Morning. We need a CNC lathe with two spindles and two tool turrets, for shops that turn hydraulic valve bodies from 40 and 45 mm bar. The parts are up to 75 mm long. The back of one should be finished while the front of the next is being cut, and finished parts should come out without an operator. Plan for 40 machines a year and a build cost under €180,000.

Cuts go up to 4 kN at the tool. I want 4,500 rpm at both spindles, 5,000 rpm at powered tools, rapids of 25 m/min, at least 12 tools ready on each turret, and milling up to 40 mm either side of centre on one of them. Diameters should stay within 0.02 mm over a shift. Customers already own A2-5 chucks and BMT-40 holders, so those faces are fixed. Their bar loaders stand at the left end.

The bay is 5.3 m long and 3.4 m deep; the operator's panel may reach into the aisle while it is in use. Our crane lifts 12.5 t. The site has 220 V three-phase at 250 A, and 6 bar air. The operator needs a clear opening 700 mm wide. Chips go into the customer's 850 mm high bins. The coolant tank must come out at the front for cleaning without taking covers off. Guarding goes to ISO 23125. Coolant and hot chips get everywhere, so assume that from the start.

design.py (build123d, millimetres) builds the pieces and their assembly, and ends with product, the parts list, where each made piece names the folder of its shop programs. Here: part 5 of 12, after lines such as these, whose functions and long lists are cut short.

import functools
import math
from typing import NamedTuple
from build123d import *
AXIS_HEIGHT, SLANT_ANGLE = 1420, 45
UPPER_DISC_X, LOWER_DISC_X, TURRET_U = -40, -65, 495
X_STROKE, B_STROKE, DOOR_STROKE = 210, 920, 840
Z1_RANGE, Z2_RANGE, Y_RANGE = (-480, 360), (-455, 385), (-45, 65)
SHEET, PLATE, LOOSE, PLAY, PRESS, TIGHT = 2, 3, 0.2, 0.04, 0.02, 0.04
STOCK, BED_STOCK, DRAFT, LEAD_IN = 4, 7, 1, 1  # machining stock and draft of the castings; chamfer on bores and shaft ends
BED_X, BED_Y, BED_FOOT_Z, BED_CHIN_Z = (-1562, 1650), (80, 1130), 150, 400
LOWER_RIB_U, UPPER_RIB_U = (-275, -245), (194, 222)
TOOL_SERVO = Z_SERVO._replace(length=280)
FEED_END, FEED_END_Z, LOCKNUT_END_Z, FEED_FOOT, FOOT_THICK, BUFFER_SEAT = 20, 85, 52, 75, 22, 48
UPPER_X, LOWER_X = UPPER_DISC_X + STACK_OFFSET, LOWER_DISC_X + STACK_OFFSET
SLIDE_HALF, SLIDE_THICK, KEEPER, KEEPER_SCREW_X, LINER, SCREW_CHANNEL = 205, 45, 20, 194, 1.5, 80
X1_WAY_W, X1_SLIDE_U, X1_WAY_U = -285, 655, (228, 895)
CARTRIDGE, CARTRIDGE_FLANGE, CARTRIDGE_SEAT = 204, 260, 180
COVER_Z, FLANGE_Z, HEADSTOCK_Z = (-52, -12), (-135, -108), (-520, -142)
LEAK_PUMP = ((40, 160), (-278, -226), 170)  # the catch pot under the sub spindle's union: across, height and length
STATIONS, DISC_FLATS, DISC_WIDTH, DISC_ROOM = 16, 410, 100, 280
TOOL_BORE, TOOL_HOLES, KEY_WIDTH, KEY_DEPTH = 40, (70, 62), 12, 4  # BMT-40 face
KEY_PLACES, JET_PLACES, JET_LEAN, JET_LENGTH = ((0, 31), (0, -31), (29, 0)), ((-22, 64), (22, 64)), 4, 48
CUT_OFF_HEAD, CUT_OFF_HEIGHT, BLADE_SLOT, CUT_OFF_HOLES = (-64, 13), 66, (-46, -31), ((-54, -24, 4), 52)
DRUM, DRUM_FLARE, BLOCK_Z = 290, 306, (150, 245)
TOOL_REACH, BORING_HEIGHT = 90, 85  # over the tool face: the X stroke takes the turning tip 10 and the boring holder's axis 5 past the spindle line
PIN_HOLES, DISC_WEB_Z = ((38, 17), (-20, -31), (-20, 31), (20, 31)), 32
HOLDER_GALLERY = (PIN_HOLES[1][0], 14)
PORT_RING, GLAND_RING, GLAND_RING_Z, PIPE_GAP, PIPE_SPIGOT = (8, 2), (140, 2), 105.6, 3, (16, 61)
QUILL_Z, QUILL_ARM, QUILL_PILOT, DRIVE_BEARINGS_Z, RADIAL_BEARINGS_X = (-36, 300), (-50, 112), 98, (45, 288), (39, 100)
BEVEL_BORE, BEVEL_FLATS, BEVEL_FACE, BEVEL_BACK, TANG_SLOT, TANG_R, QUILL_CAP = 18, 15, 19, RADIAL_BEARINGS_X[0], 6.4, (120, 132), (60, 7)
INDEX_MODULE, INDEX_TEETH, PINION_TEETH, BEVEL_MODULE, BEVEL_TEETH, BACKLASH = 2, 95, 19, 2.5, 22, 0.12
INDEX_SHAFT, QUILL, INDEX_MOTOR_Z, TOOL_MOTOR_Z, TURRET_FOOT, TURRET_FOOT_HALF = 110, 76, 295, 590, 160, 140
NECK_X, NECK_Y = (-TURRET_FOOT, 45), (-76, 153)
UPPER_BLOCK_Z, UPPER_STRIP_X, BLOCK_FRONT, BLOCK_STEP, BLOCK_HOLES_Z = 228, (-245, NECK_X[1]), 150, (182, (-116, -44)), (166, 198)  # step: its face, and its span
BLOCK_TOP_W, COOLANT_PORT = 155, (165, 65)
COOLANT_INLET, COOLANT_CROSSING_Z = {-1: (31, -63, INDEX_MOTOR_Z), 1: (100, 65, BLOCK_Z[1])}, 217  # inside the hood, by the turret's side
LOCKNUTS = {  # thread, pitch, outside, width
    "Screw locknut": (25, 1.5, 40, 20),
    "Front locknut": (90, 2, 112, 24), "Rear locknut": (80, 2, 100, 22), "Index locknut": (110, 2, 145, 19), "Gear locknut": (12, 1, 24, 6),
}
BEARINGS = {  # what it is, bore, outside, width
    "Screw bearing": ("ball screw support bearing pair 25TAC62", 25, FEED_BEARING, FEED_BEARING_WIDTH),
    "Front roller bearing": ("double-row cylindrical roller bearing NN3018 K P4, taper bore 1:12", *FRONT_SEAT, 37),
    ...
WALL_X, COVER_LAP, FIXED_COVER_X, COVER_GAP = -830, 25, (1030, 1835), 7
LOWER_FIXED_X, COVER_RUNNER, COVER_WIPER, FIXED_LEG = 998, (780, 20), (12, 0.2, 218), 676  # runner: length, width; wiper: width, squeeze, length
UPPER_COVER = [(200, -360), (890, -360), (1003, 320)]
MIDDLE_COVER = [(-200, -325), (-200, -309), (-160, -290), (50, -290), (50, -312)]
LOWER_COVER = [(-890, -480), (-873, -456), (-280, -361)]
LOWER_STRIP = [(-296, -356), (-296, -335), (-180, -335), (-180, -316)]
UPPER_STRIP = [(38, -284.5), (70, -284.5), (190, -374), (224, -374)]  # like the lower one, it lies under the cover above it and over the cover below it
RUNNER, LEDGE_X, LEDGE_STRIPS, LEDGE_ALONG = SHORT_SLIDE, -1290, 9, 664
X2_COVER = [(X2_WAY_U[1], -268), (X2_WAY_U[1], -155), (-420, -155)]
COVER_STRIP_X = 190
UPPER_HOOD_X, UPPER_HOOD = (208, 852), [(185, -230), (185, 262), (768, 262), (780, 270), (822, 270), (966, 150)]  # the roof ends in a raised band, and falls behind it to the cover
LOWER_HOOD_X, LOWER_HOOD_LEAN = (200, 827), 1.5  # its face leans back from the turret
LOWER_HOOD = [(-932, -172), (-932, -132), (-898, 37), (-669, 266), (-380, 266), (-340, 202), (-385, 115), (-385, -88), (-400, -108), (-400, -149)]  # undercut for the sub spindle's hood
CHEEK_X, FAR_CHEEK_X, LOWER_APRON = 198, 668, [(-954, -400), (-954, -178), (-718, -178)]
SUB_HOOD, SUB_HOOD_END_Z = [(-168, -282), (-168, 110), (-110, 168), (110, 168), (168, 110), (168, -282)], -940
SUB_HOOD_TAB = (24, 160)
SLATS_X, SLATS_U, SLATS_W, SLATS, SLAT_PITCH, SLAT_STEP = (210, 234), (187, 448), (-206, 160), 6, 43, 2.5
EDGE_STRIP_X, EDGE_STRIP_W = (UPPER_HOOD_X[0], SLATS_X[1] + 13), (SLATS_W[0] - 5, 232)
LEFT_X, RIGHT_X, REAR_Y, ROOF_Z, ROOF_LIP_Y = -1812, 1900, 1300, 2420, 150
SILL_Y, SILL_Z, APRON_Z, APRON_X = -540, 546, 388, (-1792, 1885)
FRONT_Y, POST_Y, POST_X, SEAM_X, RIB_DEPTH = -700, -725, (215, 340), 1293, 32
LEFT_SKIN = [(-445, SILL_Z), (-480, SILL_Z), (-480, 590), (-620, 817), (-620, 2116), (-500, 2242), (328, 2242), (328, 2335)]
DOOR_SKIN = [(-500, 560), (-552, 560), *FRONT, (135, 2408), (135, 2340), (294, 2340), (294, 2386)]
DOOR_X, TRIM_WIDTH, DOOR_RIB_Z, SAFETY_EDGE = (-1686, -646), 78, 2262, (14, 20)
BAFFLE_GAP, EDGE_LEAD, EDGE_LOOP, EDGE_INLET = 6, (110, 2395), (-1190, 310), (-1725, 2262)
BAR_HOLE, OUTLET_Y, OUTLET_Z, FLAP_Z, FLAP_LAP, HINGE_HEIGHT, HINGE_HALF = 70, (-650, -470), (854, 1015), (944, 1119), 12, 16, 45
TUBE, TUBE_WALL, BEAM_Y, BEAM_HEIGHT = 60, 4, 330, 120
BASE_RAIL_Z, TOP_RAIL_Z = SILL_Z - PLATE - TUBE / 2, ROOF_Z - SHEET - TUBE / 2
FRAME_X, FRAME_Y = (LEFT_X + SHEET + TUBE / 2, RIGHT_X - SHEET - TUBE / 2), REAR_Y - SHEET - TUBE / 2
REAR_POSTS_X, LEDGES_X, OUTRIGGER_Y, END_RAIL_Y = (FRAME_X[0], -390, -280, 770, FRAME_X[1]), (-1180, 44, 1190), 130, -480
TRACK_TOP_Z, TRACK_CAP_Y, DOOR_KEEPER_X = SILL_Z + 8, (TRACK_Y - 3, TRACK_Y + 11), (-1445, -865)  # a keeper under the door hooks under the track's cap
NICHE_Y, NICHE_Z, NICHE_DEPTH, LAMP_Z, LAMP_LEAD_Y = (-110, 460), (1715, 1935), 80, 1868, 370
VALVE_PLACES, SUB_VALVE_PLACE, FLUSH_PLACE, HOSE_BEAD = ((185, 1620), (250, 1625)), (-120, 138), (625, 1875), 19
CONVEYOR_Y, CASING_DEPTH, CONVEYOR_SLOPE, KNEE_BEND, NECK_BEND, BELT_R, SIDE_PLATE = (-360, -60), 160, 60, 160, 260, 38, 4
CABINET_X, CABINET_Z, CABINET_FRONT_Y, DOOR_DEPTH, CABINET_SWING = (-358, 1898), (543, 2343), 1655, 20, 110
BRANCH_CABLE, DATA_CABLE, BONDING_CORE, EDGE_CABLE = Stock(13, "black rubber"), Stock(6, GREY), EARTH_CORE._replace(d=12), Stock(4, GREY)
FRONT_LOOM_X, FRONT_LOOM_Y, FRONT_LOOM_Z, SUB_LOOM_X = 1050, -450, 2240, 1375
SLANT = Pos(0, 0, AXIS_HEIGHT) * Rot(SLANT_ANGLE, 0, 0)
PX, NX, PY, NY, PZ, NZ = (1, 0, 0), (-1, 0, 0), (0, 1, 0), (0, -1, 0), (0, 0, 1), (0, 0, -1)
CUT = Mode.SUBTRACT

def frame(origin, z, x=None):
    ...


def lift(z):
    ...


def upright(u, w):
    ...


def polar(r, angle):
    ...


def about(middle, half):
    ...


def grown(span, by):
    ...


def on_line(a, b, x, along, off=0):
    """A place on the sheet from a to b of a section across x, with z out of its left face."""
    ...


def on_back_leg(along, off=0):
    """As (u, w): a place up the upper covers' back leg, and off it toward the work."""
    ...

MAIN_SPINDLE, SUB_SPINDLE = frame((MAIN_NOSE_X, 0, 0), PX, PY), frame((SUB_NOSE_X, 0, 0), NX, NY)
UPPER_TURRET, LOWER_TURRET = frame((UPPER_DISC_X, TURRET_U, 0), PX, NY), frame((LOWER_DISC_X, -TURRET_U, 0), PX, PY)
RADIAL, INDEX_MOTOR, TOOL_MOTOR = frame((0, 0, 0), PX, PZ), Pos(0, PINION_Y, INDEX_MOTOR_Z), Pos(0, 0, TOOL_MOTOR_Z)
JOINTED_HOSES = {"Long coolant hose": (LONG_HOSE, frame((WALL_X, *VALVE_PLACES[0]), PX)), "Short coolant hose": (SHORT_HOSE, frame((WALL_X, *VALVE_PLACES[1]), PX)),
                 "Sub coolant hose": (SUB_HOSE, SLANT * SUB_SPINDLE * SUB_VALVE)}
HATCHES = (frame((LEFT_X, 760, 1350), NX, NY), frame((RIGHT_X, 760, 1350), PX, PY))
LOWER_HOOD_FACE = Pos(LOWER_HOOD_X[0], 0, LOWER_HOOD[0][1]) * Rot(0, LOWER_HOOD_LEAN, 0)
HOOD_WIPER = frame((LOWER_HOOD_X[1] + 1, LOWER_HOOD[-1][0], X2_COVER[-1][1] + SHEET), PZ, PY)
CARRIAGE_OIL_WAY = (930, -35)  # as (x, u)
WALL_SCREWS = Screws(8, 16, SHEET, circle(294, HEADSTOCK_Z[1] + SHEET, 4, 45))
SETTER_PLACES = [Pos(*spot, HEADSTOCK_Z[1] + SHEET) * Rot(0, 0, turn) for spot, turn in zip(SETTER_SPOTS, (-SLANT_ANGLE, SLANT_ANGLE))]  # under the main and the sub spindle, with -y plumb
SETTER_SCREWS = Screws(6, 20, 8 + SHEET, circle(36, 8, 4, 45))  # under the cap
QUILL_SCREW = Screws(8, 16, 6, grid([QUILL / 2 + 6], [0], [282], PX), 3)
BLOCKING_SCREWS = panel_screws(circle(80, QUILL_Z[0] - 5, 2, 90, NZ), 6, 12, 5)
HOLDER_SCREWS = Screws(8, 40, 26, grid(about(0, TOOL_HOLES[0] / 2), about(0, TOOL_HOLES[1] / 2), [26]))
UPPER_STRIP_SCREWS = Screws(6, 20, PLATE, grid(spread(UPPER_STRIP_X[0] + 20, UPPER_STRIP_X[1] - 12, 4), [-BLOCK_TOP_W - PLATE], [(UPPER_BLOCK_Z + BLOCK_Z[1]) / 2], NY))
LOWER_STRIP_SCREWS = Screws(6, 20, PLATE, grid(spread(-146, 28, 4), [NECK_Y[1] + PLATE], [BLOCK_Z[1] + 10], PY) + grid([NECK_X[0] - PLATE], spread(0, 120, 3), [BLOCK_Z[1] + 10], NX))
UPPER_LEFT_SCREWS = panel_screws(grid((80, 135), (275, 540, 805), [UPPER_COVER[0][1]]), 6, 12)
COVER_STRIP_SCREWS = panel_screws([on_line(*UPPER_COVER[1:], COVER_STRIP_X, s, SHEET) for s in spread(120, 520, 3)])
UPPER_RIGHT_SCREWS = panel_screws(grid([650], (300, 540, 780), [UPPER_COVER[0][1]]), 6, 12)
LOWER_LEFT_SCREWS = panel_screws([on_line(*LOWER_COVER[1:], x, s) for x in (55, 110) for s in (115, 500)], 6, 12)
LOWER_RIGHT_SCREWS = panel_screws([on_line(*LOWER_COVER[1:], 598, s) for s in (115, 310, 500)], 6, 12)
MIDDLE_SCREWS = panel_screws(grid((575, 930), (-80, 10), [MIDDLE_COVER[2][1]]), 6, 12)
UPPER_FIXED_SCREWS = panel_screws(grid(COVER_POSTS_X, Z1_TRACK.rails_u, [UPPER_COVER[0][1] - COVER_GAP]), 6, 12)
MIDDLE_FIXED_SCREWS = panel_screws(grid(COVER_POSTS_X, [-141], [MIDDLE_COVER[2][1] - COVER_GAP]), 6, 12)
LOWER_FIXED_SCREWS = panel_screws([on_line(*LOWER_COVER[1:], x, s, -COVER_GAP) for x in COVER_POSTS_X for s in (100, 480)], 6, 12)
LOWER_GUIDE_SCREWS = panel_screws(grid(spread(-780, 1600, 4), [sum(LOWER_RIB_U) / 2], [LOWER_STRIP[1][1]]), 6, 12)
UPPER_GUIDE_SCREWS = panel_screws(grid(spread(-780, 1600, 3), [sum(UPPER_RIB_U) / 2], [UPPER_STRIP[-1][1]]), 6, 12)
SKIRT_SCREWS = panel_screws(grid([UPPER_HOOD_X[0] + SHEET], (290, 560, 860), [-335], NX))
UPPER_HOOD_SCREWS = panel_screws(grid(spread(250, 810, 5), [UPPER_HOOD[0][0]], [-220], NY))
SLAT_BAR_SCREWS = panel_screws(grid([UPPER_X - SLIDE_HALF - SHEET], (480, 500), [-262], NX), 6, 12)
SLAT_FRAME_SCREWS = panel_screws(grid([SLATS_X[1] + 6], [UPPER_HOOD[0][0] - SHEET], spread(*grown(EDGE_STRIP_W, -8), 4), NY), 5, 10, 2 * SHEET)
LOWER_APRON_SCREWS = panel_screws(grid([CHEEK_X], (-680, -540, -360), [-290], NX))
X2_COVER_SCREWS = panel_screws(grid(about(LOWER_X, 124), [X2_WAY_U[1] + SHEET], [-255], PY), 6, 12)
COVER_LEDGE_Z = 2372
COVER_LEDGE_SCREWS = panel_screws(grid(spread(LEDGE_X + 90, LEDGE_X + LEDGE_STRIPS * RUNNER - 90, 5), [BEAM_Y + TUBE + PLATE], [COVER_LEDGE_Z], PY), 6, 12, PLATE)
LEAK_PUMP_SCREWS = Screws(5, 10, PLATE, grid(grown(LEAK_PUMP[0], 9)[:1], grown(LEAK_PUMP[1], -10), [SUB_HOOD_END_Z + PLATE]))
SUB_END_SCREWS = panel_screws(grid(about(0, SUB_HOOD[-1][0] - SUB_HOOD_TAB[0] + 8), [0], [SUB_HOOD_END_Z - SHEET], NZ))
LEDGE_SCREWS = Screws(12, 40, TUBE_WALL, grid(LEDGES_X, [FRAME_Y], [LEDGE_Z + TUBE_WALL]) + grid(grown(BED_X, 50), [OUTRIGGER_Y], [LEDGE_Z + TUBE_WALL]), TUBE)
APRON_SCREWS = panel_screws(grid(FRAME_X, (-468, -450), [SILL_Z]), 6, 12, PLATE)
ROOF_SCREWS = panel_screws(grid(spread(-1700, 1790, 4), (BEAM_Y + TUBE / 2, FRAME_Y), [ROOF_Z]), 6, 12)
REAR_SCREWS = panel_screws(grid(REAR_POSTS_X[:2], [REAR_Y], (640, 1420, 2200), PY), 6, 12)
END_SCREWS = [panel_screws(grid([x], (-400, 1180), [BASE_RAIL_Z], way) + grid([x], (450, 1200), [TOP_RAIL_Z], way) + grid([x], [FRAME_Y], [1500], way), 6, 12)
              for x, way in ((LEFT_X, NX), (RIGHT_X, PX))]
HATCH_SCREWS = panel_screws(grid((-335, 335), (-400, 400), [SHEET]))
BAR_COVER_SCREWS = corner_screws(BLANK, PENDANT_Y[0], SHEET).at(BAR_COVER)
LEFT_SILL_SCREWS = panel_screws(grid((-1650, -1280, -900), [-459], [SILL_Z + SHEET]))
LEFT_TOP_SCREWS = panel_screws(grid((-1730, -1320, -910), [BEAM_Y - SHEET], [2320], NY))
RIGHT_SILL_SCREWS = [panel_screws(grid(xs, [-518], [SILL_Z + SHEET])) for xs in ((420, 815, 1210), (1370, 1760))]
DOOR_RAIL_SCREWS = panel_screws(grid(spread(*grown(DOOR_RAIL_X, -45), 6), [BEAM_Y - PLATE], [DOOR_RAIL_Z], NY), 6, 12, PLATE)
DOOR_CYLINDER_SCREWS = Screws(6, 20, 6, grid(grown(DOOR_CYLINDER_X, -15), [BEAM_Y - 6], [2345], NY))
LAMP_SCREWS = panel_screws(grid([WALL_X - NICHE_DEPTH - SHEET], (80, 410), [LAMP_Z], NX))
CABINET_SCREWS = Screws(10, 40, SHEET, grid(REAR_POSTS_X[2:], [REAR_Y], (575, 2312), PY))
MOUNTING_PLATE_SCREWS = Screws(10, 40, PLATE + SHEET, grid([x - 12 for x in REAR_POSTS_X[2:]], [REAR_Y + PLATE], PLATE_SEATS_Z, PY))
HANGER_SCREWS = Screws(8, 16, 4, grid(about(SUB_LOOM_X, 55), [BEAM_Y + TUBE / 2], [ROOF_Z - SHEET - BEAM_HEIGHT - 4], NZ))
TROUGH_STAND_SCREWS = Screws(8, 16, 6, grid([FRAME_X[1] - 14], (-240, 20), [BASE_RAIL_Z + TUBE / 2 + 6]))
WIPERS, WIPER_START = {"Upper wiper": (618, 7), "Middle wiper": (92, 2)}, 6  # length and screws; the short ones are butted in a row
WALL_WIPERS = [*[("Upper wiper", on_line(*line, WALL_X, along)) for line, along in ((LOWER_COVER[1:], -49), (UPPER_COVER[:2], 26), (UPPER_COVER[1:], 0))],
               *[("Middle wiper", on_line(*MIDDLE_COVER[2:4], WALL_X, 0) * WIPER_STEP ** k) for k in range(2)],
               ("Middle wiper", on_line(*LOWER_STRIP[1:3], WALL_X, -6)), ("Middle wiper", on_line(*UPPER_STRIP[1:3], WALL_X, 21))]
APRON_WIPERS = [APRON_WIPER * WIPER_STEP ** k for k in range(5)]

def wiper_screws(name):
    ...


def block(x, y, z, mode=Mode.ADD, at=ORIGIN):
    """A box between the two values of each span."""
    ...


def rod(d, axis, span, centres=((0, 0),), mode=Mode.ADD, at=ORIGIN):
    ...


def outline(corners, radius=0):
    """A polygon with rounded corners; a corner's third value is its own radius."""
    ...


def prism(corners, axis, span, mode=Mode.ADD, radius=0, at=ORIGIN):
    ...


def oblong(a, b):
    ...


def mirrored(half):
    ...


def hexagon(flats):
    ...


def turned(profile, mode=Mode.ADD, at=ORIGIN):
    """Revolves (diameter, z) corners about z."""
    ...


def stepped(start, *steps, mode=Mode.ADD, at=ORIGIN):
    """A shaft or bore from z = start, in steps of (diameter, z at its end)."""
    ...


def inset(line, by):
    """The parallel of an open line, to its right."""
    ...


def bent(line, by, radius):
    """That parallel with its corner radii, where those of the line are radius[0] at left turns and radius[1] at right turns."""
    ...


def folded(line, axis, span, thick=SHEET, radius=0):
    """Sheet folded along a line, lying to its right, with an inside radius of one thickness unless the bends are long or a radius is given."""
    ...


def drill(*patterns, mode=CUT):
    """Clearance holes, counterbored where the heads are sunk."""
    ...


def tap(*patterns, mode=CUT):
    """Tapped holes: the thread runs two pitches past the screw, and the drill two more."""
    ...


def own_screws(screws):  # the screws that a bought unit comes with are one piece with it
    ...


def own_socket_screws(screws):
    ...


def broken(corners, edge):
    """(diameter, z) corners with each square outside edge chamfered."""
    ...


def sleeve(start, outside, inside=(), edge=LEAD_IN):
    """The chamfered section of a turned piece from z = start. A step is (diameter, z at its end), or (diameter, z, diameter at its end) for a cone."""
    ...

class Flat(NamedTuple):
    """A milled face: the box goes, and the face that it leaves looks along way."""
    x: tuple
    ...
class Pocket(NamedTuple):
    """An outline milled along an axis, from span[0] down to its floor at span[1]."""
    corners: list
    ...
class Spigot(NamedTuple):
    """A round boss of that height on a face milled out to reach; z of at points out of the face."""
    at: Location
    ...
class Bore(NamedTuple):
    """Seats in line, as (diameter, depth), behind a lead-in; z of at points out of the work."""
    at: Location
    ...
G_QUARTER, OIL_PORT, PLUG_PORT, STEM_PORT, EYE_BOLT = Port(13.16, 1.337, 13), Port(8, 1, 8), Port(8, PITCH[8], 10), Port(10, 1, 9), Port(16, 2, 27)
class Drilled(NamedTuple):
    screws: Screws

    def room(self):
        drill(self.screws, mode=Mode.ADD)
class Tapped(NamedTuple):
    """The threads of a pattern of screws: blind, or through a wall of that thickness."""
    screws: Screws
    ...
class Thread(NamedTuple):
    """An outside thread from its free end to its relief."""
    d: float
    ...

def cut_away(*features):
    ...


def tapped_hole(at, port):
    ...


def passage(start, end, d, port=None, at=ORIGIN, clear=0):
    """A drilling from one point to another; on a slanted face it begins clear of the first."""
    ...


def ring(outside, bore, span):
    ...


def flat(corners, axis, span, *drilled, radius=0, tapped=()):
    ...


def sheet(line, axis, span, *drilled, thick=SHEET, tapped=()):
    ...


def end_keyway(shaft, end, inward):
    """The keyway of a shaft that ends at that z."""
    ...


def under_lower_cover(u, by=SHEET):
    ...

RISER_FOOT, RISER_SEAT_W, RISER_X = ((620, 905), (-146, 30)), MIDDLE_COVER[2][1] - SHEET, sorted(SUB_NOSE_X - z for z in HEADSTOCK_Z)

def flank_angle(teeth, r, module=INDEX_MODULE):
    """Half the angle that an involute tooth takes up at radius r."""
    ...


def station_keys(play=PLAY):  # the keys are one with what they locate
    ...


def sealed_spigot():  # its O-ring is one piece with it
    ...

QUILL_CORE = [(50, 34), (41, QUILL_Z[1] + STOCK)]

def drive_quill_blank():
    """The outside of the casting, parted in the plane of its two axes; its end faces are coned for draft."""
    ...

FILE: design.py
def drive_quill_cuts():
    """By the side that they are cut from: gear pocket, seat, arm, cap."""
    low, high = QUILL_Z
    seat = BEARINGS["Drive shaft bearing"][2] - PRESS / 2
    wide, room = about(0, 55), RADIAL_BEARINGS_X[0] + 1
    return [[Flat(wide, wide, (low - 6, low), NZ), Spigot(frame((0, 0, low + 2.5), NZ), QUILL_PILOT - LOOSE, 3, 118),
             Bore(frame((0, 0, low), NZ), [(62, 35 - low), (seat, DRIVE_BEARINGS_Z[0] + 12 - low)], 0),
             Pocket(oblong((-10, room), about(0, QUILL_CAP[0] / 2)), "Z", (low, 0), 11), Tapped(BLOCKING_SCREWS)],  # way in for the driven gear
            [Flat(wide, wide, (high, high + 6), PZ), Spigot(Pos(0, 0, 226), QUILL - PLAY, high - 226, 90), Bore(Pos(0, 0, high), [(seat, high - DRIVE_BEARINGS_Z[1])])],
            [Flat((QUILL_ARM[1], QUILL_ARM[1] + 5), (-34, 34), (-34, 34), PX),
             Bore(RADIAL * Pos(0, 0, QUILL_ARM[1]), [(seat, QUILL_ARM[1] - RADIAL_BEARINGS_X[1]), (41, QUILL_ARM[1] - room + 2)]), Tapped(QUILL_SCREW, 19)],
            [Flat((QUILL_ARM[0] - 5, QUILL_ARM[0]), (-37, 37), (-37, 37), NX),
             Bore(frame((QUILL_ARM[0], 0, 0), NX), [(QUILL_CAP[0], room - QUILL_ARM[0]), (seat, RADIAL_BEARINGS_X[0] + 12 - QUILL_ARM[0])])]]


def make_drive_quill():
    """Its gear pocket is packed with grease, and shut by the sealed bearings, the cap and the blocking ring."""
    with BuildPart() as quill:
        add(drive_quill_blank())
        stepped(QUILL_Z[0] - STOCK, *QUILL_CORE, mode=CUT)
        for side in drive_quill_cuts():
            cut_away(*side)
    return quill.part


BLOCKING_SECTION = [(0, QUILL_Z[0] - 5), *broken([
    (2 * TANG_R[1], QUILL_Z[0] - 5), (2 * TANG_R[1], -TANG_SLOT / 2), (2 * TANG_R[0] + 4, -TANG_SLOT / 2), (2 * TANG_R[0] + 4, QUILL_Z[0] + 2),
    (QUILL_PILOT, QUILL_Z[0] + 2), (QUILL_PILOT, QUILL_Z[0]), (0, QUILL_Z[0]), (-1, QUILL_Z[0] - 5)], 0.5)[:-1]]
BLOCKING_NOTCH = Flat((TANG_R[0] - 15, TANG_R[1] + 15), (-15.5, 15.5), (-15.5, 0), PZ)
BLOCKING_FILLER = tapped_hole(frame((-15, 0, QUILL_Z[0] - 5), NZ), OIL_PORT)  # grease for the mitre gears, behind the disc cover


def make_blocking_ring():
    """It shuts the gear pocket. The idle holders' tangs slide over its rim, which keeps them in line for the radial shaft's slot."""
    with BuildPart() as cup:
        turned(BLOCKING_SECTION)
        cut_away(BLOCKING_NOTCH, BLOCKING_FILLER, Drilled(BLOCKING_SCREWS))
    return cup.part


DRIVE_SHAFT_END, DRIVE_SEAT = FEED_END, BEARINGS["Drive shaft bearing"][1] + PRESS / 2
DRIVE_SHAFT_END_Z = TOOL_MOTOR_Z - TOOL_SERVO.shaft_length - 4
# a locknut on each shaft preloads its pair of bearings; the drive shaft's rear bearing slides on the shank
DRIVE_THREAD = Thread(*LOCKNUTS["Screw locknut"][:2], (QUILL_Z[1] + 23, QUILL_Z[1] + 2))
GEAR_THREAD = Thread(*LOCKNUTS["Gear locknut"][:2], (BEVEL_FACE - 8, BEVEL_FACE - 1))
DRIVE_SHAFT_STEPS = [(BEVEL_BORE + PRESS, BEVEL_BACK), (30, DRIVE_BEARINGS_Z[0]), (DRIVE_SEAT, DRIVE_BEARINGS_Z[0] + 13), (DRIVE_SEAT - PRESS, DRIVE_THREAD.relief.span[1]),
                     (DRIVE_THREAD.d, DRIVE_THREAD.span[0]), (DRIVE_SHAFT_END, DRIVE_SHAFT_END_Z)]
DRIVE_SHAFT_SECTION = sleeve(BEVEL_FACE, DRIVE_SHAFT_STEPS, edge=0.5)
DRIVE_KEYWAY = end_keyway(DRIVE_SHAFT_END, DRIVE_SHAFT_END_Z, -1)
RADIAL_SHAFT_SECTION = sleeve(GEAR_THREAD.span[0], [(GEAR_THREAD.d, GEAR_THREAD.relief.span[1]), (BEVEL_BORE + PRESS, BEVEL_BACK + 0.5), (DRIVE_SEAT, QUILL_ARM[1]), (30, TANG_R[1])], edge=0.5)
SHAFT_FLATS = [Flat(((BEVEL_FLATS - LOOSE) / 2, BEVEL_BORE / 2 + 1), (-20, 20), (5, BEVEL_BACK), PX, Rot(0, 0, turn)) for turn in (0, 180)]
SHAFT_SLOT = Flat(about(0, TANG_SLOT / 2), (-20, 20), TANG_R, PZ)  # for the holder's tang


def make_drive_shaft():
    with BuildPart() as shaft:
        turned(DRIVE_SHAFT_SECTION)
        cut_away(*SHAFT_FLATS, DRIVE_KEYWAY, DRIVE_THREAD.relief)
    return shaft.part


def make_radial_shaft():
    with BuildPart() as shaft:
        turned(RADIAL_SHAFT_SECTION)
        cut_away(*SHAFT_FLATS, SHAFT_SLOT, GEAR_THREAD.relief)
    return shaft.part


def bevel_section():
    """The teeth take a third of the cone's length; the hub's back is ground to set the mesh."""
    r, toe, lift, pilot = BEVEL_MODULE * BEVEL_TEETH / 2, 2 / 3, BEVEL_MODULE / math.sqrt(2), BEVEL_FLATS - 1
    return [(pilot, BEVEL_FACE), (2 * toe * (r + lift) - 4, BEVEL_FACE), (2 * toe * (r + lift), toe * (r - lift)), (2 * (r + lift), r - lift), (2 * (r - 4), r + 4), (30, r + 4),
            (30, BEVEL_BACK), (pilot, BEVEL_BACK)]


def make_bevel_gear():
    """One of a mitre pair, with its apex on the origin."""
    r = BEVEL_MODULE * BEVEL_TEETH / 2
    cone, virtual = r * math.sqrt(2), BEVEL_TEETH * math.sqrt(2)
    flank = [polar(cone + h * BEVEL_MODULE, 180 / virtual - flank_angle(virtual, cone + h * BEVEL_MODULE, BEVEL_MODULE)) for h in (-1.25, -0.6, 0, 0.6, 1.2)]
    gap = [(x - cone, y) for x, y in flank] + [(x - cone, -y) for x, y in reversed(flank)]
    with BuildPart() as gear:
        turned(bevel_section())
        with BuildSketch() as bore:  # two flats carry the torque
            Circle(BEVEL_BORE / 2)
            Rectangle(BEVEL_FLATS, BEVEL_BORE, mode=Mode.INTERSECT)
        extrude(bore.sketch, BEVEL_BACK, mode=CUT)
        space = loft([Plane((k * r, 0, k * r), x_dir=(1, 0, -1), z_dir=(1, 0, 1)) * outline([(k * x, k * y) for x, y in gap]) for k in (0.58, 1.05)], ruled=True, mode=Mode.PRIVATE)
        add([Rot(0, 0, 360 * (k + 0.25) / BEVEL_TEETH) * space for k in range(BEVEL_TEETH)], mode=CUT)
    return gear.part


COOLANT_PIPE_SECTION = sleeve(DISC_WIDTH / 2 + PIPE_GAP, [PIPE_SPIGOT, (22, BLOCK_Z[0] - 18), (30, BLOCK_Z[0]), (20 + 2 * PRESS, BLOCK_Z[0] + 14)], [(10, BLOCK_Z[0] + 14)], 0.5)


def make_coolant_pipe():
    with BuildPart() as pipe:
        turned(COOLANT_PIPE_SECTION)
    return pipe.part


def make_coolant_seal():
    """It grips the pipe's spigot, and its face stands 0.4 into the back of the disc."""
    (spigot, shoulder), face, end = PIPE_SPIGOT, DISC_WIDTH / 2 - 0.4, DISC_WIDTH / 2 + PIPE_GAP
    with BuildPart() as seal:
        turned([(10, face), (17, face), (22, end), (22, shoulder), (spigot - LOOSE, shoulder), (spigot - LOOSE, end), (10, end)])
    return seal.part


def holder_base():
    """The BMT-40 foot of a holder, on z = 0. Its spigot shuts the station's bore with an O-ring below the keyways."""
    block((-48, 48), (-39, 39), (0, HOLDER_SCREWS.grip))
    station_keys()
    sealed_spigot()


def holder_inlets():
    """An inlet over the station's outlet for either turret, and the plugged drilling between the two."""
    rod(6, "Z", (0, HOLDER_GALLERY[1] + 4), PIN_HOLES[1:3], CUT)
    rod(5.5, "Y", [y for _, y in PIN_HOLES[1:3]], [HOLDER_GALLERY], CUT)


def make_turning_holder():
    with BuildPart() as holder:
        holder_base()
        block((-72, -12), (-39, 39), (5, 72))
        prism([(-66, 72), (-46, 72), (-46, 76), (-56, TOOL_REACH - 3), (-70, TOOL_REACH), (-66, 74)], "Y", (-20, 0))  # the tool, clamped in its slot
        prism([(0, TOOL_REACH), (-20, TOOL_REACH), (-20, TOOL_REACH - 4)], "X", (-72, -44), CUT)  # relief under the edge
        rod(12, "X", (-78, -72), [(-10, 30), (-10, 58)])
        drill(HOLDER_SCREWS._replace(sunk=50))
        own_socket_screws(HOLDER_SCREWS)
        holder_inlets()
        rod(5, "Z", (HOLDER_GALLERY[1], 58), [(HOLDER_GALLERY[0], 6)], CUT)
        cut_away(passage((-42, 6, 72), (HOLDER_GALLERY[0], 6, 55), 4, clear=4))  # nozzle, aimed at the edge
    return holder.part


def make_cut_off_holder():
    """A waisted head, split by the blade's slot; the clamp wedge lies in the slot, and the coolant comes out beside it."""
    (holes_x, holes_z), base, feed_y = CUT_OFF_HOLES, HOLDER_SCREWS.grip, 6
    with BuildPart() as holder:
        holder_base()
        block((CUT_OFF_HEAD[0], -48), (-39, 39), (0, base))
        prism(mirrored([(23, base), (19, base + 8), (19, base + 13), (26, base + 18), (26, CUT_OFF_HEIGHT - 5), (20, CUT_OFF_HEIGHT)]), "X", CUT_OFF_HEAD)
        block(BLADE_SLOT, (-39, 39), (base, CUT_OFF_HEIGHT), CUT)
        prism(mirrored([(22, base), (24, CUT_OFF_HEIGHT - 8), (18, CUT_OFF_HEIGHT - 3)]), "X", grown(BLADE_SLOT, -4))
        rod(6, "Y", (-39, 39), [(x, holes_z) for x in holes_x], CUT)
        rod(8, "X", (CUT_OFF_HEAD[0] - 3, CUT_OFF_HEAD[0]), [(y, base / 2) for y in (-22, 22)])  # plugs of the coolant ways
        own_socket_screws(HOLDER_SCREWS)
        holder_inlets()
        rod(5, "Z", (HOLDER_GALLERY[1], base + 12), [(HOLDER_GALLERY[0], feed_y)], CUT)
        rod(4, "X", (BLADE_SLOT[1] - 1, HOLDER_GALLERY[0]), [(feed_y, base + 8)], CUT)
    return holder.part


JETS = [Pos(-64, y, z) * Rot(0, 0, math.copysign(JET_LEAN, y)) * frame((0, 0, 0), NX) for y, z in JET_PLACES]  # both lean toward the boring bar


def make_boring_holder():
    riser_x, jets_y = -58, [y for y, _ in JET_PLACES]
    with BuildPart() as holder:
        holder_base()
        prism(mirrored([(23, 20), (23, BORING_HEIGHT + 12), (12, BORING_HEIGHT + 22)]), "X", (-72, 30))
        block((-72, -52), (-39, 39), (8, BORING_HEIGHT))
        rod(32, "X", (-72, 30), [(0, BORING_HEIGHT)], CUT)
        stepped(5, (11, 10), at=JETS)
        stepped(0, (6 - 2 * TIGHT, 10), mode=CUT, at=JETS)
        own_socket_screws(HOLDER_SCREWS)
        holder_inlets()
        rod(4.5, "X", (riser_x, HOLDER_GALLERY[0]), [(y, HOLDER_GALLERY[1]) for y in jets_y], CUT)
        rod(5, "Z", (HOLDER_GALLERY[1] - 3, JET_PLACES[0][1] + 3), [(riser_x, y) for y in jets_y], CUT)
        rod(4, "X", (-65, riser_x), JET_PLACES, CUT)
    return holder.part


def make_coolant_jet():
    return ring(6, 4, (0, JET_LENGTH))


def make_driven_holder():
    with BuildPart() as holder:
        holder_base()
        stepped(-62, (TOOL_BORE - PLAY, 10), (62, 44), (54, 52))
        rod(25 + 2 * PLAY, "Z", (-62, 52), mode=CUT)
        own_socket_screws(HOLDER_SCREWS)
    return holder.part


def make_driven_spindle():
    with BuildPart() as spindle:
        turned([(0, -70), (25, -70), (25, 53), (44, 53), (44, 59), (32, 59), (32, 66), (42, 66), (42, 85), (37, 88), (22, 88), (18, 62), (0, 62)])  # ER25 nut
        block((-3, 3), (-9, 9), (-82, -70))
        block((18.5, 22), (-2.5, 2.5), (74, 88), CUT, [Rot(0, 0, 60 * k) for k in range(6)])
    return spindle.part


# ================================================================ way covers and hoods, in the slant's frame
def cover_ledge_line():
    """As (y, z), from the edge under the cover to the flange on the top beam."""
    low, high = (upright(*on_back_leg(LEDGE_ALONG + along, PLAY + LINER)) for along in (-16, 18))
    slope = inset([low, high], -PLATE)
    return [*slope, (BEAM_Y + TUBE, slope[1][1]), (BEAM_Y + TUBE, COVER_LEDGE_Z + 12)]


def make_cover_ledge():
    """The back legs of the upper covers lean forward onto its slide strips. It lies in the machine's frame; only its lip passes the roof tray and the looms."""
    before, behind = sorted(upright(*on_back_leg(LEDGE_ALONG + 8, off)) for off in (-15, 15))  # square across the lip
    with BuildPart() as ledge:
        folded(cover_ledge_line(), "X", (LEDGE_X, LEDGE_X + LEDGE_STRIPS * RUNNER), PLATE)
        prism([before, behind, (behind[0], ROOF_Z), (BEAM_Y, ROOF_Z), (BEAM_Y, before[1])], "X", (FRONT_LOOM_X - 65, SUB_LOOM_X + 75), CUT)
        drill(COVER_LEDGE_SCREWS)
    return ledge.part


def make_lower_way_cover():
    """It roofs the X2 ways and screw, and slides in between the cross slide and the turret, under the hood's wiper."""
    return sheet(X2_COVER, "X", grown(LOWER_HOOD_X, -SHEET - 2), X2_COVER_SCREWS)


def make_upper_left_cover():
    return sheet(UPPER_COVER, "X", (WALL_X - COVER_LAP - Z1_RANGE[1], UPPER_HOOD_X[0]), UPPER_LEFT_SCREWS, tapped=[COVER_STRIP_SCREWS])


def make_cover_strip():
    line = [*UPPER_COVER[:2], on_back_leg(LEDGE_ALONG - 25)]
    return sheet(inset(line, -SHEET), "X", about(COVER_STRIP_X, 13), COVER_STRIP_SCREWS)


def make_upper_right_cover():
    with BuildPart() as cover:
        folded(UPPER_COVER, "X", (UPPER_HOOD_X[0] + 0.5, FIXED_COVER_X[0] - Z1_RANGE[0] + 20))
        block((UPPER_HOOD_X[0], 632), (-200, 500), (-10, 800), CUT, on_line(*UPPER_COVER[1:], 0, 0))
        drill(UPPER_RIGHT_SCREWS)
    return cover.part


def make_upper_fixed_cover():
    return sheet([(UPPER_RIB_U[1], UPPER_COVER[0][1] - COVER_GAP), inset(UPPER_COVER, COVER_GAP)[1], on_back_leg(FIXED_LEG, -COVER_GAP)], "X", FIXED_COVER_X, UPPER_FIXED_SCREWS)


def make_middle_cover():
    with BuildPart() as cover:
        folded(MIDDLE_COVER, "X", (WALL_X - 40, 965 + B_STROKE))
        prism(oblong(*[grown(side, 4) for side in RISER_FOOT]), "Z", about(MIDDLE_COVER[2][1], 5), CUT, 3)
        rod(30, "Z", about(MIDDLE_COVER[2][1], 5), [CARRIAGE_OIL_WAY], CUT)
        drill(MIDDLE_SCREWS)
    return cover.part


def make_middle_fixed_cover():
    return sheet(inset(MIDDLE_COVER, COVER_GAP), "X", (955, FIXED_COVER_X[1]), MIDDLE_FIXED_SCREWS)


def make_lower_left_cover():
    return sheet(LOWER_COVER, "X", (WALL_X - COVER_LAP - Z2_RANGE[1], CHEEK_X - 1), LOWER_LEFT_SCREWS)


def make_lower_right_cover():
    end = FIXED_COVER_X[1] - Z2_RANGE[1]
    with BuildPart() as cover:
        folded(LOWER_COVER, "X", (572, end + COVER_LAP))
        block((-5, COVER_LAP), (-50, 100), (-50, 10), CUT, at=on_line(*LOWER_COVER[1:], end, 0))  # its corner passes the frame's end rail
        drill(LOWER_RIGHT_SCREWS)
    return cover.part


def make_lower_fixed_cover():
    return sheet(inset(LOWER_COVER, COVER_GAP), "X", (LOWER_FIXED_X, FIXED_COVER_X[1]), LOWER_FIXED_SCREWS)


COVER_RUNNER_OUTLINE = [(*corner, 5) for corner in oblong((0, COVER_RUNNER[0]), about(0, COVER_RUNNER[1] / 2))]


def make_cover_runner():
    return flat(COVER_RUNNER_OUTLINE, "Z", (0, COVER_GAP - SHEET))


def make_cover_wiper():
    """Butted along the leading edge of a fixed cover; it presses on the underside of the cover that slides over it."""
    width, squeeze, length = COVER_WIPER
    return flat(oblong((0, width), (0, length)), "Z", (0, COVER_GAP - SHEET + squeeze))


def make_lower_cover_guide():
    return sheet(LOWER_STRIP, "X", (WALL_X + SHEET, FIXED_COVER_X[1]), LOWER_GUIDE_SCREWS)


def make_upper_cover_guide():
    return sheet(UPPER_STRIP, "X", (WALL_X + SHEET, FIXED_COVER_X[1]), UPPER_GUIDE_SCREWS)


def make_wiper(name):
    with BuildPart() as wiper:
        prism([(0, 38), (6, 38), (6, 12), (16, PLAY), (12, PLAY), (0, 8)], "Y", (WIPER_START, WIPER_START + WIPERS[name][0]))
        own_socket_screws(wiper_screws(name))
    return wiper.part


def make_upper_skirt():
    left, right = grown(UPPER_HOOD_X, -SHEET)
    front, foot = UPPER_HOOD[0][0] + SHEET, UPPER_COVER[0][1] + 2
    with BuildPart() as skirt:
        folded([(right, 770), (right, front), (left, front), (left, 885)], "Z", (foot, SLATS_W[0] - 7))  # the right leg is short enough to pass the brake's ram
        drill(SKIRT_SCREWS)
        tap(UPPER_HOOD_SCREWS)
    return skirt.part


def make_upper_hood():
    return sheet(UPPER_HOOD, "X", grown(UPPER_HOOD_X, -SHEET), UPPER_HOOD_SCREWS, SLAT_FRAME_SCREWS)


def make_upper_hood_end():
    return flat([*bent(UPPER_HOOD, 0, (SHEET, 2 * SHEET)), (903, UPPER_HOOD[0][1])], "X", (0, SHEET))


def make_upper_hood_face():
    with BuildPart() as face:
        add(make_upper_hood_end())
        prism(oblong((SLATS_U[0] + 16, TURRET_U + TURRET_FOOT + 5), (-260, Y_RANGE[1] - NECK_Y[0] + 5)), "X", (0, SHEET), CUT, 4)
    return face.part


def make_edge_strip():
    front = UPPER_HOOD[0][0]
    return flat(oblong(EDGE_STRIP_X, EDGE_STRIP_W), "Y", (front - SHEET, front), SLAT_FRAME_SCREWS, radius=2)

def make_slat_frame():
    front, across = SLATS_U[0] + SHEET, grown(SLATS_W, 5)
    with BuildPart() as guide:
        block(SLATS_X, (SLATS_U[0], SLATS_U[1] - 5), across)
        block(SLATS_X, (SLATS_U[0] + 16, SLATS_U[1]), grown(SLATS_W, -5), CUT)
        block((SLATS_X[0] + 4.5, SLATS_X[1] - 3), (front, SLATS_U[1]), grown(SLATS_W, PLAY), CUT)
        block((SLATS_X[0] + 4.5, SLATS_X[0] + 8), (SLATS_U[0] + 14, SLATS_U[1]), (across[0], 0), CUT)  # way for the slat bar
        block((SLATS_X[1], EDGE_STRIP_X[1]), (SLATS_U[0], SLATS_U[0] + 6), EDGE_STRIP_W)
        tap(SLAT_FRAME_SCREWS)
    return guide.part


def make_slat():
    """Each slat hangs by its upper lip on the lower lip of the next."""
    width = SLAT_PITCH + 3
    return flat([(0, 0), (2.3, 0), (2.3, 1.5), (1, 1.5), (1, width), (-1.3, width), (-1.3, width - 1.5), (0, width - 1.5)], "Z", SLATS_W)


def make_slat_bar():
    side, slat = UPPER_X - SLIDE_HALF - SHEET, SLATS_X[0] + 5.5
    return sheet([(side, X1_WAY_W + 5), (side, -240), (slat, -225), (slat, SLATS_W[0])], "Y", (SLATS_U[1] - 33, 512), SLAT_BAR_SCREWS)


def make_turret_shutter():
    with BuildPart() as shutter:
        prism(oblong((NECK_X[0] - X_STROKE - 10, NECK_X[1]), (-190, 266)), "Z", (BLOCK_Z[1], BLOCK_Z[1] + SHEET), radius=4)
        block(grown(NECK_X, 1), grown(NECK_Y, 1), about(BLOCK_Z[1], 5), CUT)
    return shutter.part


def make_shutter_strip():
    return flat(oblong(UPPER_STRIP_X, (UPPER_BLOCK_Z, BLOCK_Z[1])), "Y", (-BLOCK_TOP_W - PLATE, -BLOCK_TOP_W), UPPER_STRIP_SCREWS)


def make_hood_strip():
    line = [(NECK_X[1], NECK_Y[1]), (NECK_X[0], NECK_Y[1]), (NECK_X[0], -40)]
    with BuildPart() as strip:
        folded(line, "Z", (BLOCK_Z[1] + 1, INDEX_MOTOR_Z), PLATE)
        block((0, 100), (-1000, 0), (0, 500), CUT, LOWER_TURRET.inverse() * LOWER_HOOD_FACE)
        drill(LOWER_STRIP_SCREWS)
    return strip.part


def make_lower_hood():
    with BuildPart() as hood:
        folded(LOWER_HOOD, "X", grown(LOWER_HOOD_X, -SHEET))
        block((-50, SHEET), (-1000, 0), (-10, 500), CUT, LOWER_HOOD_FACE)
        tap(wiper_screws("Upper wiper").at(HOOD_WIPER), wiper_screws("Middle wiper").at(*APRON_WIPERS))
    return hood.part


def lower_hood_outline():
    return [*bent(LOWER_HOOD, 0, (SHEET, 2 * SHEET))[:-1], (LOWER_HOOD[-1][0], LOWER_HOOD[0][1])]


def make_lower_hood_end():
    return flat(lower_hood_outline(), "X", (0, SHEET))


def make_lower_hood_face():
    """With its lower edge on w = 0."""
    foot, stretch = LOWER_HOOD[0][1], 1 / math.cos(math.radians(LOWER_HOOD_LEAN))
    with BuildPart() as face:
        prism([(u, (w - foot) * stretch, *radius) for u, w, *radius in lower_hood_outline()], "X", (0, SHEET))
        block((0, SHEET), [x - TURRET_U for x in grown(NECK_X, 1)], (0, (NECK_Y[1] + 1 - foot) * stretch), CUT)
        rod(22, "X", (0, SHEET), [(COOLANT_INLET[1][0] - TURRET_U, COOLANT_INLET[1][1] - foot)], CUT)
    return face.part


def make_saddle_apron():
    return sheet(LOWER_APRON, "X", (CHEEK_X + SHEET, FAR_CHEEK_X))


def cheek_outline(*ear):
    return [*LOWER_APRON[:2], *ear, *[under_lower_cover(u, -3) for u in (-300, LOWER_COVER[1][0])]]


def make_saddle_cheek():
    (front, foot), (back, top) = X2_COVER[::2]
    side = [(back - 20, LOWER_APRON[1][1]), (back, top + 8), (front, top + 8), (front, foot - 12), (-300, -322)]  # beside the X2 ways
    return flat(cheek_outline(*side), "X", (CHEEK_X, CHEEK_X + SHEET), LOWER_APRON_SCREWS, radius=4)


def make_far_cheek():  # its ear carries the tow duct
    with BuildPart() as cheek:
        prism(cheek_outline((-240, LOWER_APRON[1][1]), (-240, -322), (-300, -322)), "X", (FAR_CHEEK_X, FAR_CHEEK_X + SHEET), radius=4)
        entry_opening("Cheek cable entry", SLANT)
    return cheek.part


def make_sub_hood():
    bolt, (side, _), end = chain_bolts("B", False, SLANT * SUB_SPINDLE), SUB_HOOD[-1], SUB_HOOD_END_Z
    width, length = SUB_HOOD_TAB
    with BuildPart() as hood:
        folded(SUB_HOOD, "Z", (end, HEADSTOCK_Z[1]))
        for way in (1, -1):  # a tab on each side takes the end plate's screws
            block(about(way * side, 2 * SHEET), about(0, length / 2 + 2 * SHEET), (end, end + 3 * SHEET), CUT)
            folded([(way * side, end + 10), (way * side, end), (way * (side - width), end)][::way], "Y", about(0, length / 2))
        drill(bolt._replace(grip=bolt.length, places=bolt.places[1:]))
        tap(SUB_END_SCREWS)
    return hood.part


def make_sub_hood_face():
    span = (HEADSTOCK_Z[1], HEADSTOCK_Z[1] + SHEET)
    with BuildPart() as face:
        prism(SUB_HOOD, "Z", span, radius=4)
        rod(CARTRIDGE_FLANGE + 4, "Z", span, mode=CUT)
        rod(11, "Z", span, [SUB_VALVE_PLACE], CUT)
        drill(WALL_SCREWS, SETTER_SCREWS.at(SETTER_PLACES[1]))
    return face.part


def make_sub_hood_end():
    with BuildPart() as end:
        prism(SUB_HOOD, "Z", (SUB_HOOD_END_Z - SHEET, SUB_HOOD_END_Z), radius=4)
        entry_opening("Hood cable entry", SLANT * SUB_SPINDLE)
        drill(SUB_END_SCREWS)
        tap(LEAK_PUMP_SCREWS)
    return end.part


def make_leak_oil_pump():
    """The union drains into it by gravity; its float switch runs a gear pump that sends the oil back through the B chain."""
    across, height, length = LEAK_PUMP
    with BuildPart() as pot:
        prism(oblong(across, height), "Z", (SUB_HOOD_END_Z, SUB_HOOD_END_Z + length), radius=8)
        block((across[0] - 18, across[0] + 10), height, (SUB_HOOD_END_Z, SUB_HOOD_END_Z + PLATE))
        own_screws(LEAK_PUMP_SCREWS)
    return pot.part


# ================================================================ headstock wall and its fittings
def make_headstock_wall():
    span = (WALL_X - SHEET, WALL_X)
    over_covers = [on_back_leg(LEDGE_ALONG + 10, 10), on_back_leg(LEDGE_ALONG - 20, 14), on_back_leg(LEDGE_ALONG - 20, 4), inset(UPPER_COVER, -4)[1],
                   (174, -356), (72, -280), (34, -280), (26, -286), (-161, -286), (-212, -310), (-212, -328),
                   (-300, -328), under_lower_cover(-300, -4), under_lower_cover(-900, -4)]
    lip = inset(DOOR_SKIN, RIB_DEPTH)[2:4]  # it stands out inside the door, and makes a labyrinth with the door's baffle
    with BuildPart() as wall:
        prism([(-440, 470), (-480, 500), LEFT_SKIN[2], (-525, LEFT_SKIN[2][1]), *lip, (-560, 2280), (328, 2280), (328, 2296), (395, 2296), (395, 2340), *[upright(*p) for p in over_covers]], "X", span, radius=3)
        rod(CARTRIDGE_FLANGE + 4, "X", span, [(0, AXIS_HEIGHT)], CUT)
        rod(11, "X", span, [*VALVE_PLACES, FLUSH_PLACE], CUT)
        block(span, NICHE_Y, grown(NICHE_Z, -SHEET), CUT)
        drill(WALL_SCREWS.at(SLANT * MAIN_SPINDLE), SETTER_SCREWS.at(SLANT * MAIN_SPINDLE * SETTER_PLACES[0]))
        tap(*[wiper_screws(name).at(SLANT * place) for name, place in WALL_WIPERS])
    return wall.part


def niche_section():
    mouth, back = WALL_X - SHEET, WALL_X - SHEET - NICHE_DEPTH
    return [(mouth, NICHE_Z[0]), (mouth - 14, NICHE_Z[0]), (back, NICHE_Z[0] + 75), (back, NICHE_Z[1]), (mouth, NICHE_Z[1])]


def make_lamp_niche():
    with BuildPart() as niche:
        folded(niche_section(), "Y", NICHE_Y)
        rod(20, "X", about(WALL_X - NICHE_DEPTH, 5), [(LAMP_LEAD_Y, LAMP_Z)], CUT)
        drill(LAMP_SCREWS)
    return niche.part


def make_niche_end():
    return flat(niche_section(), "Y", (0, SHEET))


def make_lamp_body():
    back = WALL_X - NICHE_DEPTH
    with BuildPart() as lamp:
        for end in ((55, 100), (390, 435)):
            rod(76, "Y", end, [(back + 48, LAMP_Z)])
        block((back, back + 12), (55, 435), about(LAMP_Z, 16))
        rod(70, "Y", (90, 400), [(back + 48, LAMP_Z)])
        for band in ((104, 118), (372, 386)):  # clamps, each with its ear and screw
            rod(74, "Y", band, [(back + 48, LAMP_Z)])
            block(about(back + 48, 4), band, (LAMP_Z - 50, LAMP_Z))
            rod(8, "X", about(back + 48, 9), [(sum(band) / 2, LAMP_Z - 44)])
        tap(LAMP_SCREWS)
    return lamp.part


def make_socket(socket):
    with BuildPart() as piece:
        turned(socket.section)
    return piece.part


def make_valve_handle():
    return flat(oblong((-20, 20), (19, 27)), "Y", (12, 24), radius=3)


def hose_beads(path):
    """The place and length of each bead; the first is in line with its valve."""
    start = Vector(path[0])
    line = Edge.make_spline([start + Vector(math.copysign(HOSE_BEAD, -start.X), 0, 0), *map(Vector, path[1:])])
    count = round(line.length / HOSE_BEAD)
    spots = [start, *[line @ (k / count) for k in range(count + 1)]]
    return [(Plane(a, z_dir=b - a).location, (b - a).length) for a, b in zip(spots, spots[1:])]


def make_coolant_hose(name):
    path, valve = JOINTED_HOSES[name]
    with BuildPart() as hose:
        stepped(-10, (10, 0), (24, 40), at=valve)
        prism(hexagon(26), "Z", (0, 9), at=valve)
        for place, length in hose_beads(path):
            turned([(0, 0), (18, 0), (23, 4), (22, 10), (14, length - 2), (12, length + 4), (0, length + 4)], at=place)
        rod(6, "Z", (-10, 40), mode=CUT, at=valve)
        for place, length in hose_beads(path):
            stepped(-1, (6.4, 6), (6, length + 4), mode=CUT, at=place)
    return hose.part


def make_flush_nozzle():
    with BuildPart() as nozzle:
        turned([(0, -10), (10, -10), (10, 0), (20, 0), (20, 20), (28, 30), (26, 42), (16, 60), (14, 72), (0, 72)])
        prism(hexagon(26), "Z", (0, 9))
        rod(6, "Z", (-10, 72), mode=CUT)
    return nozzle.part


def make_hose_nozzle():
    with BuildPart() as nozzle:
        turned([(6, 0), (20, 0), (22, 8), (16, 16), (12, 38), (6, 38)])
    return nozzle.part


# ================================================================ enclosure frame
def tube(axis, span, middle, size=(TUBE, TUBE), drilled=(), tapped=()):
    a, b = about(middle[0], size[0] / 2), about(middle[1], size[1] / 2)
    with BuildPart() as member:
        prism(oblong(a, b), axis, span, radius=TUBE_WALL + 1)
        prism(oblong(grown(a, -TUBE_WALL), grown(b, -TUBE_WALL)), axis, span, CUT, 1)
        drill(*drilled)
        tap(*tapped)
    return member.part


def either_end():
    """Both end walls' screws about x = 0, so that one member serves at either end."""
    return [screws.at(Pos(-x, 0)) for screws, x in zip(END_SCREWS, FRAME_X)]


def make_rear_rail():
    """One member serves on the bed's ledges and under the roof."""
    return tube("X", grown(FRAME_X, TUBE / 2), (FRAME_Y, BASE_RAIL_Z), drilled=[LEDGE_SCREWS], tapped=[ROOF_SCREWS.at(lift(BASE_RAIL_Z - TOP_RAIL_Z))])


def make_top_beam():
    return tube("X", grown(FRAME_X, -TUBE / 2), (BEAM_Y + TUBE / 2, ROOF_Z - SHEET - BEAM_HEIGHT / 2), (TUBE, BEAM_HEIGHT),
                tapped=[ROOF_SCREWS, DOOR_RAIL_SCREWS, DOOR_CYLINDER_SCREWS, LEFT_TOP_SCREWS, HANGER_SCREWS, COVER_LEDGE_SCREWS])


def make_rear_post():
    return tube("Z", grown((BASE_RAIL_Z, TOP_RAIL_Z), -TUBE / 2), (0, FRAME_Y),
                tapped=[*either_end(), REAR_SCREWS.at(Pos(-FRAME_X[0], 0)), *[screws.at(Pos(-FRAME_X[1], 0)) for screws in (CABINET_SCREWS, MOUNTING_PLATE_SCREWS)]])


def make_end_base_rail():
    return tube("Y", (END_RAIL_Y, FRAME_Y - TUBE / 2), (0, BASE_RAIL_Z), tapped=[*either_end(), APRON_SCREWS.at(Pos(-FRAME_X[0], 0)), TROUGH_STAND_SCREWS.at(Pos(-FRAME_X[1], 0))])


def make_end_top_rail():
    return tube("Y", (BEAM_Y, FRAME_Y - TUBE / 2), (0, TOP_RAIL_Z), tapped=either_end())


def make_outrigger():
    return tube("X", (BED_X[1] + 5, FRAME_X[1] - TUBE / 2), (OUTRIGGER_Y, BASE_RAIL_Z), drilled=[LEDGE_SCREWS])


def make_rear_arm():
    return tube("Y", (FRAME_Y + TUBE / 2, CABINET_FRONT_Y), (0, BASE_RAIL_Z))


# ================================================================ enclosure panels
def make_apron():
    with BuildPart() as apron:
        folded([(-500, APRON_Z), (SILL_Y, APRON_Z), (SILL_Y, SILL_Z), (-438, SILL_Z)], "X", APRON_X, PLATE)
        prism(oblong((WALL_X - 4, 1800), (-503, -400)), "Z", about(SILL_Z, 5), CUT, 5)
        drill(APRON_SCREWS)
        tap(LEFT_SILL_SCREWS, *RIGHT_SILL_SCREWS)
    return apron.part


def make_door_track():
    """An angle that stands on one leg; the other is the cap that the door's keeper hooks under."""
    (front, back), top = TRACK_CAP_Y, TRACK_TOP_Z + PLATE
    return flat([(front, SILL_Z), (front + PLATE, SILL_Z), (front + PLATE, TRACK_TOP_Z), (back, TRACK_TOP_Z), (back, top), (front, top)], "X", (DOOR_X[0], POST_X[0] - 2))


def make_chip_chute():
    return sheet([(CONVEYOR_Y[0] + 28, APRON_Z), (SILL_Y + PLATE, 512), (SILL_Y + PLATE, 535)], "X", (WALL_X + SHEET, 1770))


def make_left_panel():
    with BuildPart() as panel:
        folded(LEFT_SKIN, "X", (LEFT_X + SHEET, WALL_X - SHEET))
        block((LEFT_X, FRAME_X[0] + 15), (-485, -440), (SILL_Z, SILL_Z + 6), CUT)
        rod(EDGE_CABLE.d + 3, "Y", about(LEFT_SKIN[-1][0], 5), [EDGE_INLET], CUT)
        drill(LEFT_SILL_SCREWS, LEFT_TOP_SCREWS)
    return panel.part


def end_wall(corners, span, screws, hatch):
    prism([*corners, (REAR_Y, ROOF_Z), (REAR_Y, APRON_Z)], "X", span, radius=4)
    prism(oblong((-315, 315), (-465, 465)), "Z", (-SHEET, 0), CUT, 20, hatch)
    drill(screws)
    tap(HATCH_SCREWS.at(hatch))


def make_left_end_wall():
    span = (LEFT_X, LEFT_X + SHEET)
    with BuildPart() as wall:
        end_wall([(-440, APRON_Z), (-440, SILL_Z), *LEFT_SKIN[1:7], (LEFT_SKIN[6][0], ROOF_Z)], span, END_SCREWS[0], HATCHES[0])
        rod(BAR_HOLE, "X", span, [(0, AXIS_HEIGHT)], CUT)  # a blanking plate shuts it until a bar feeder's tube is fitted
        tap(BAR_COVER_SCREWS)
    return wall.part
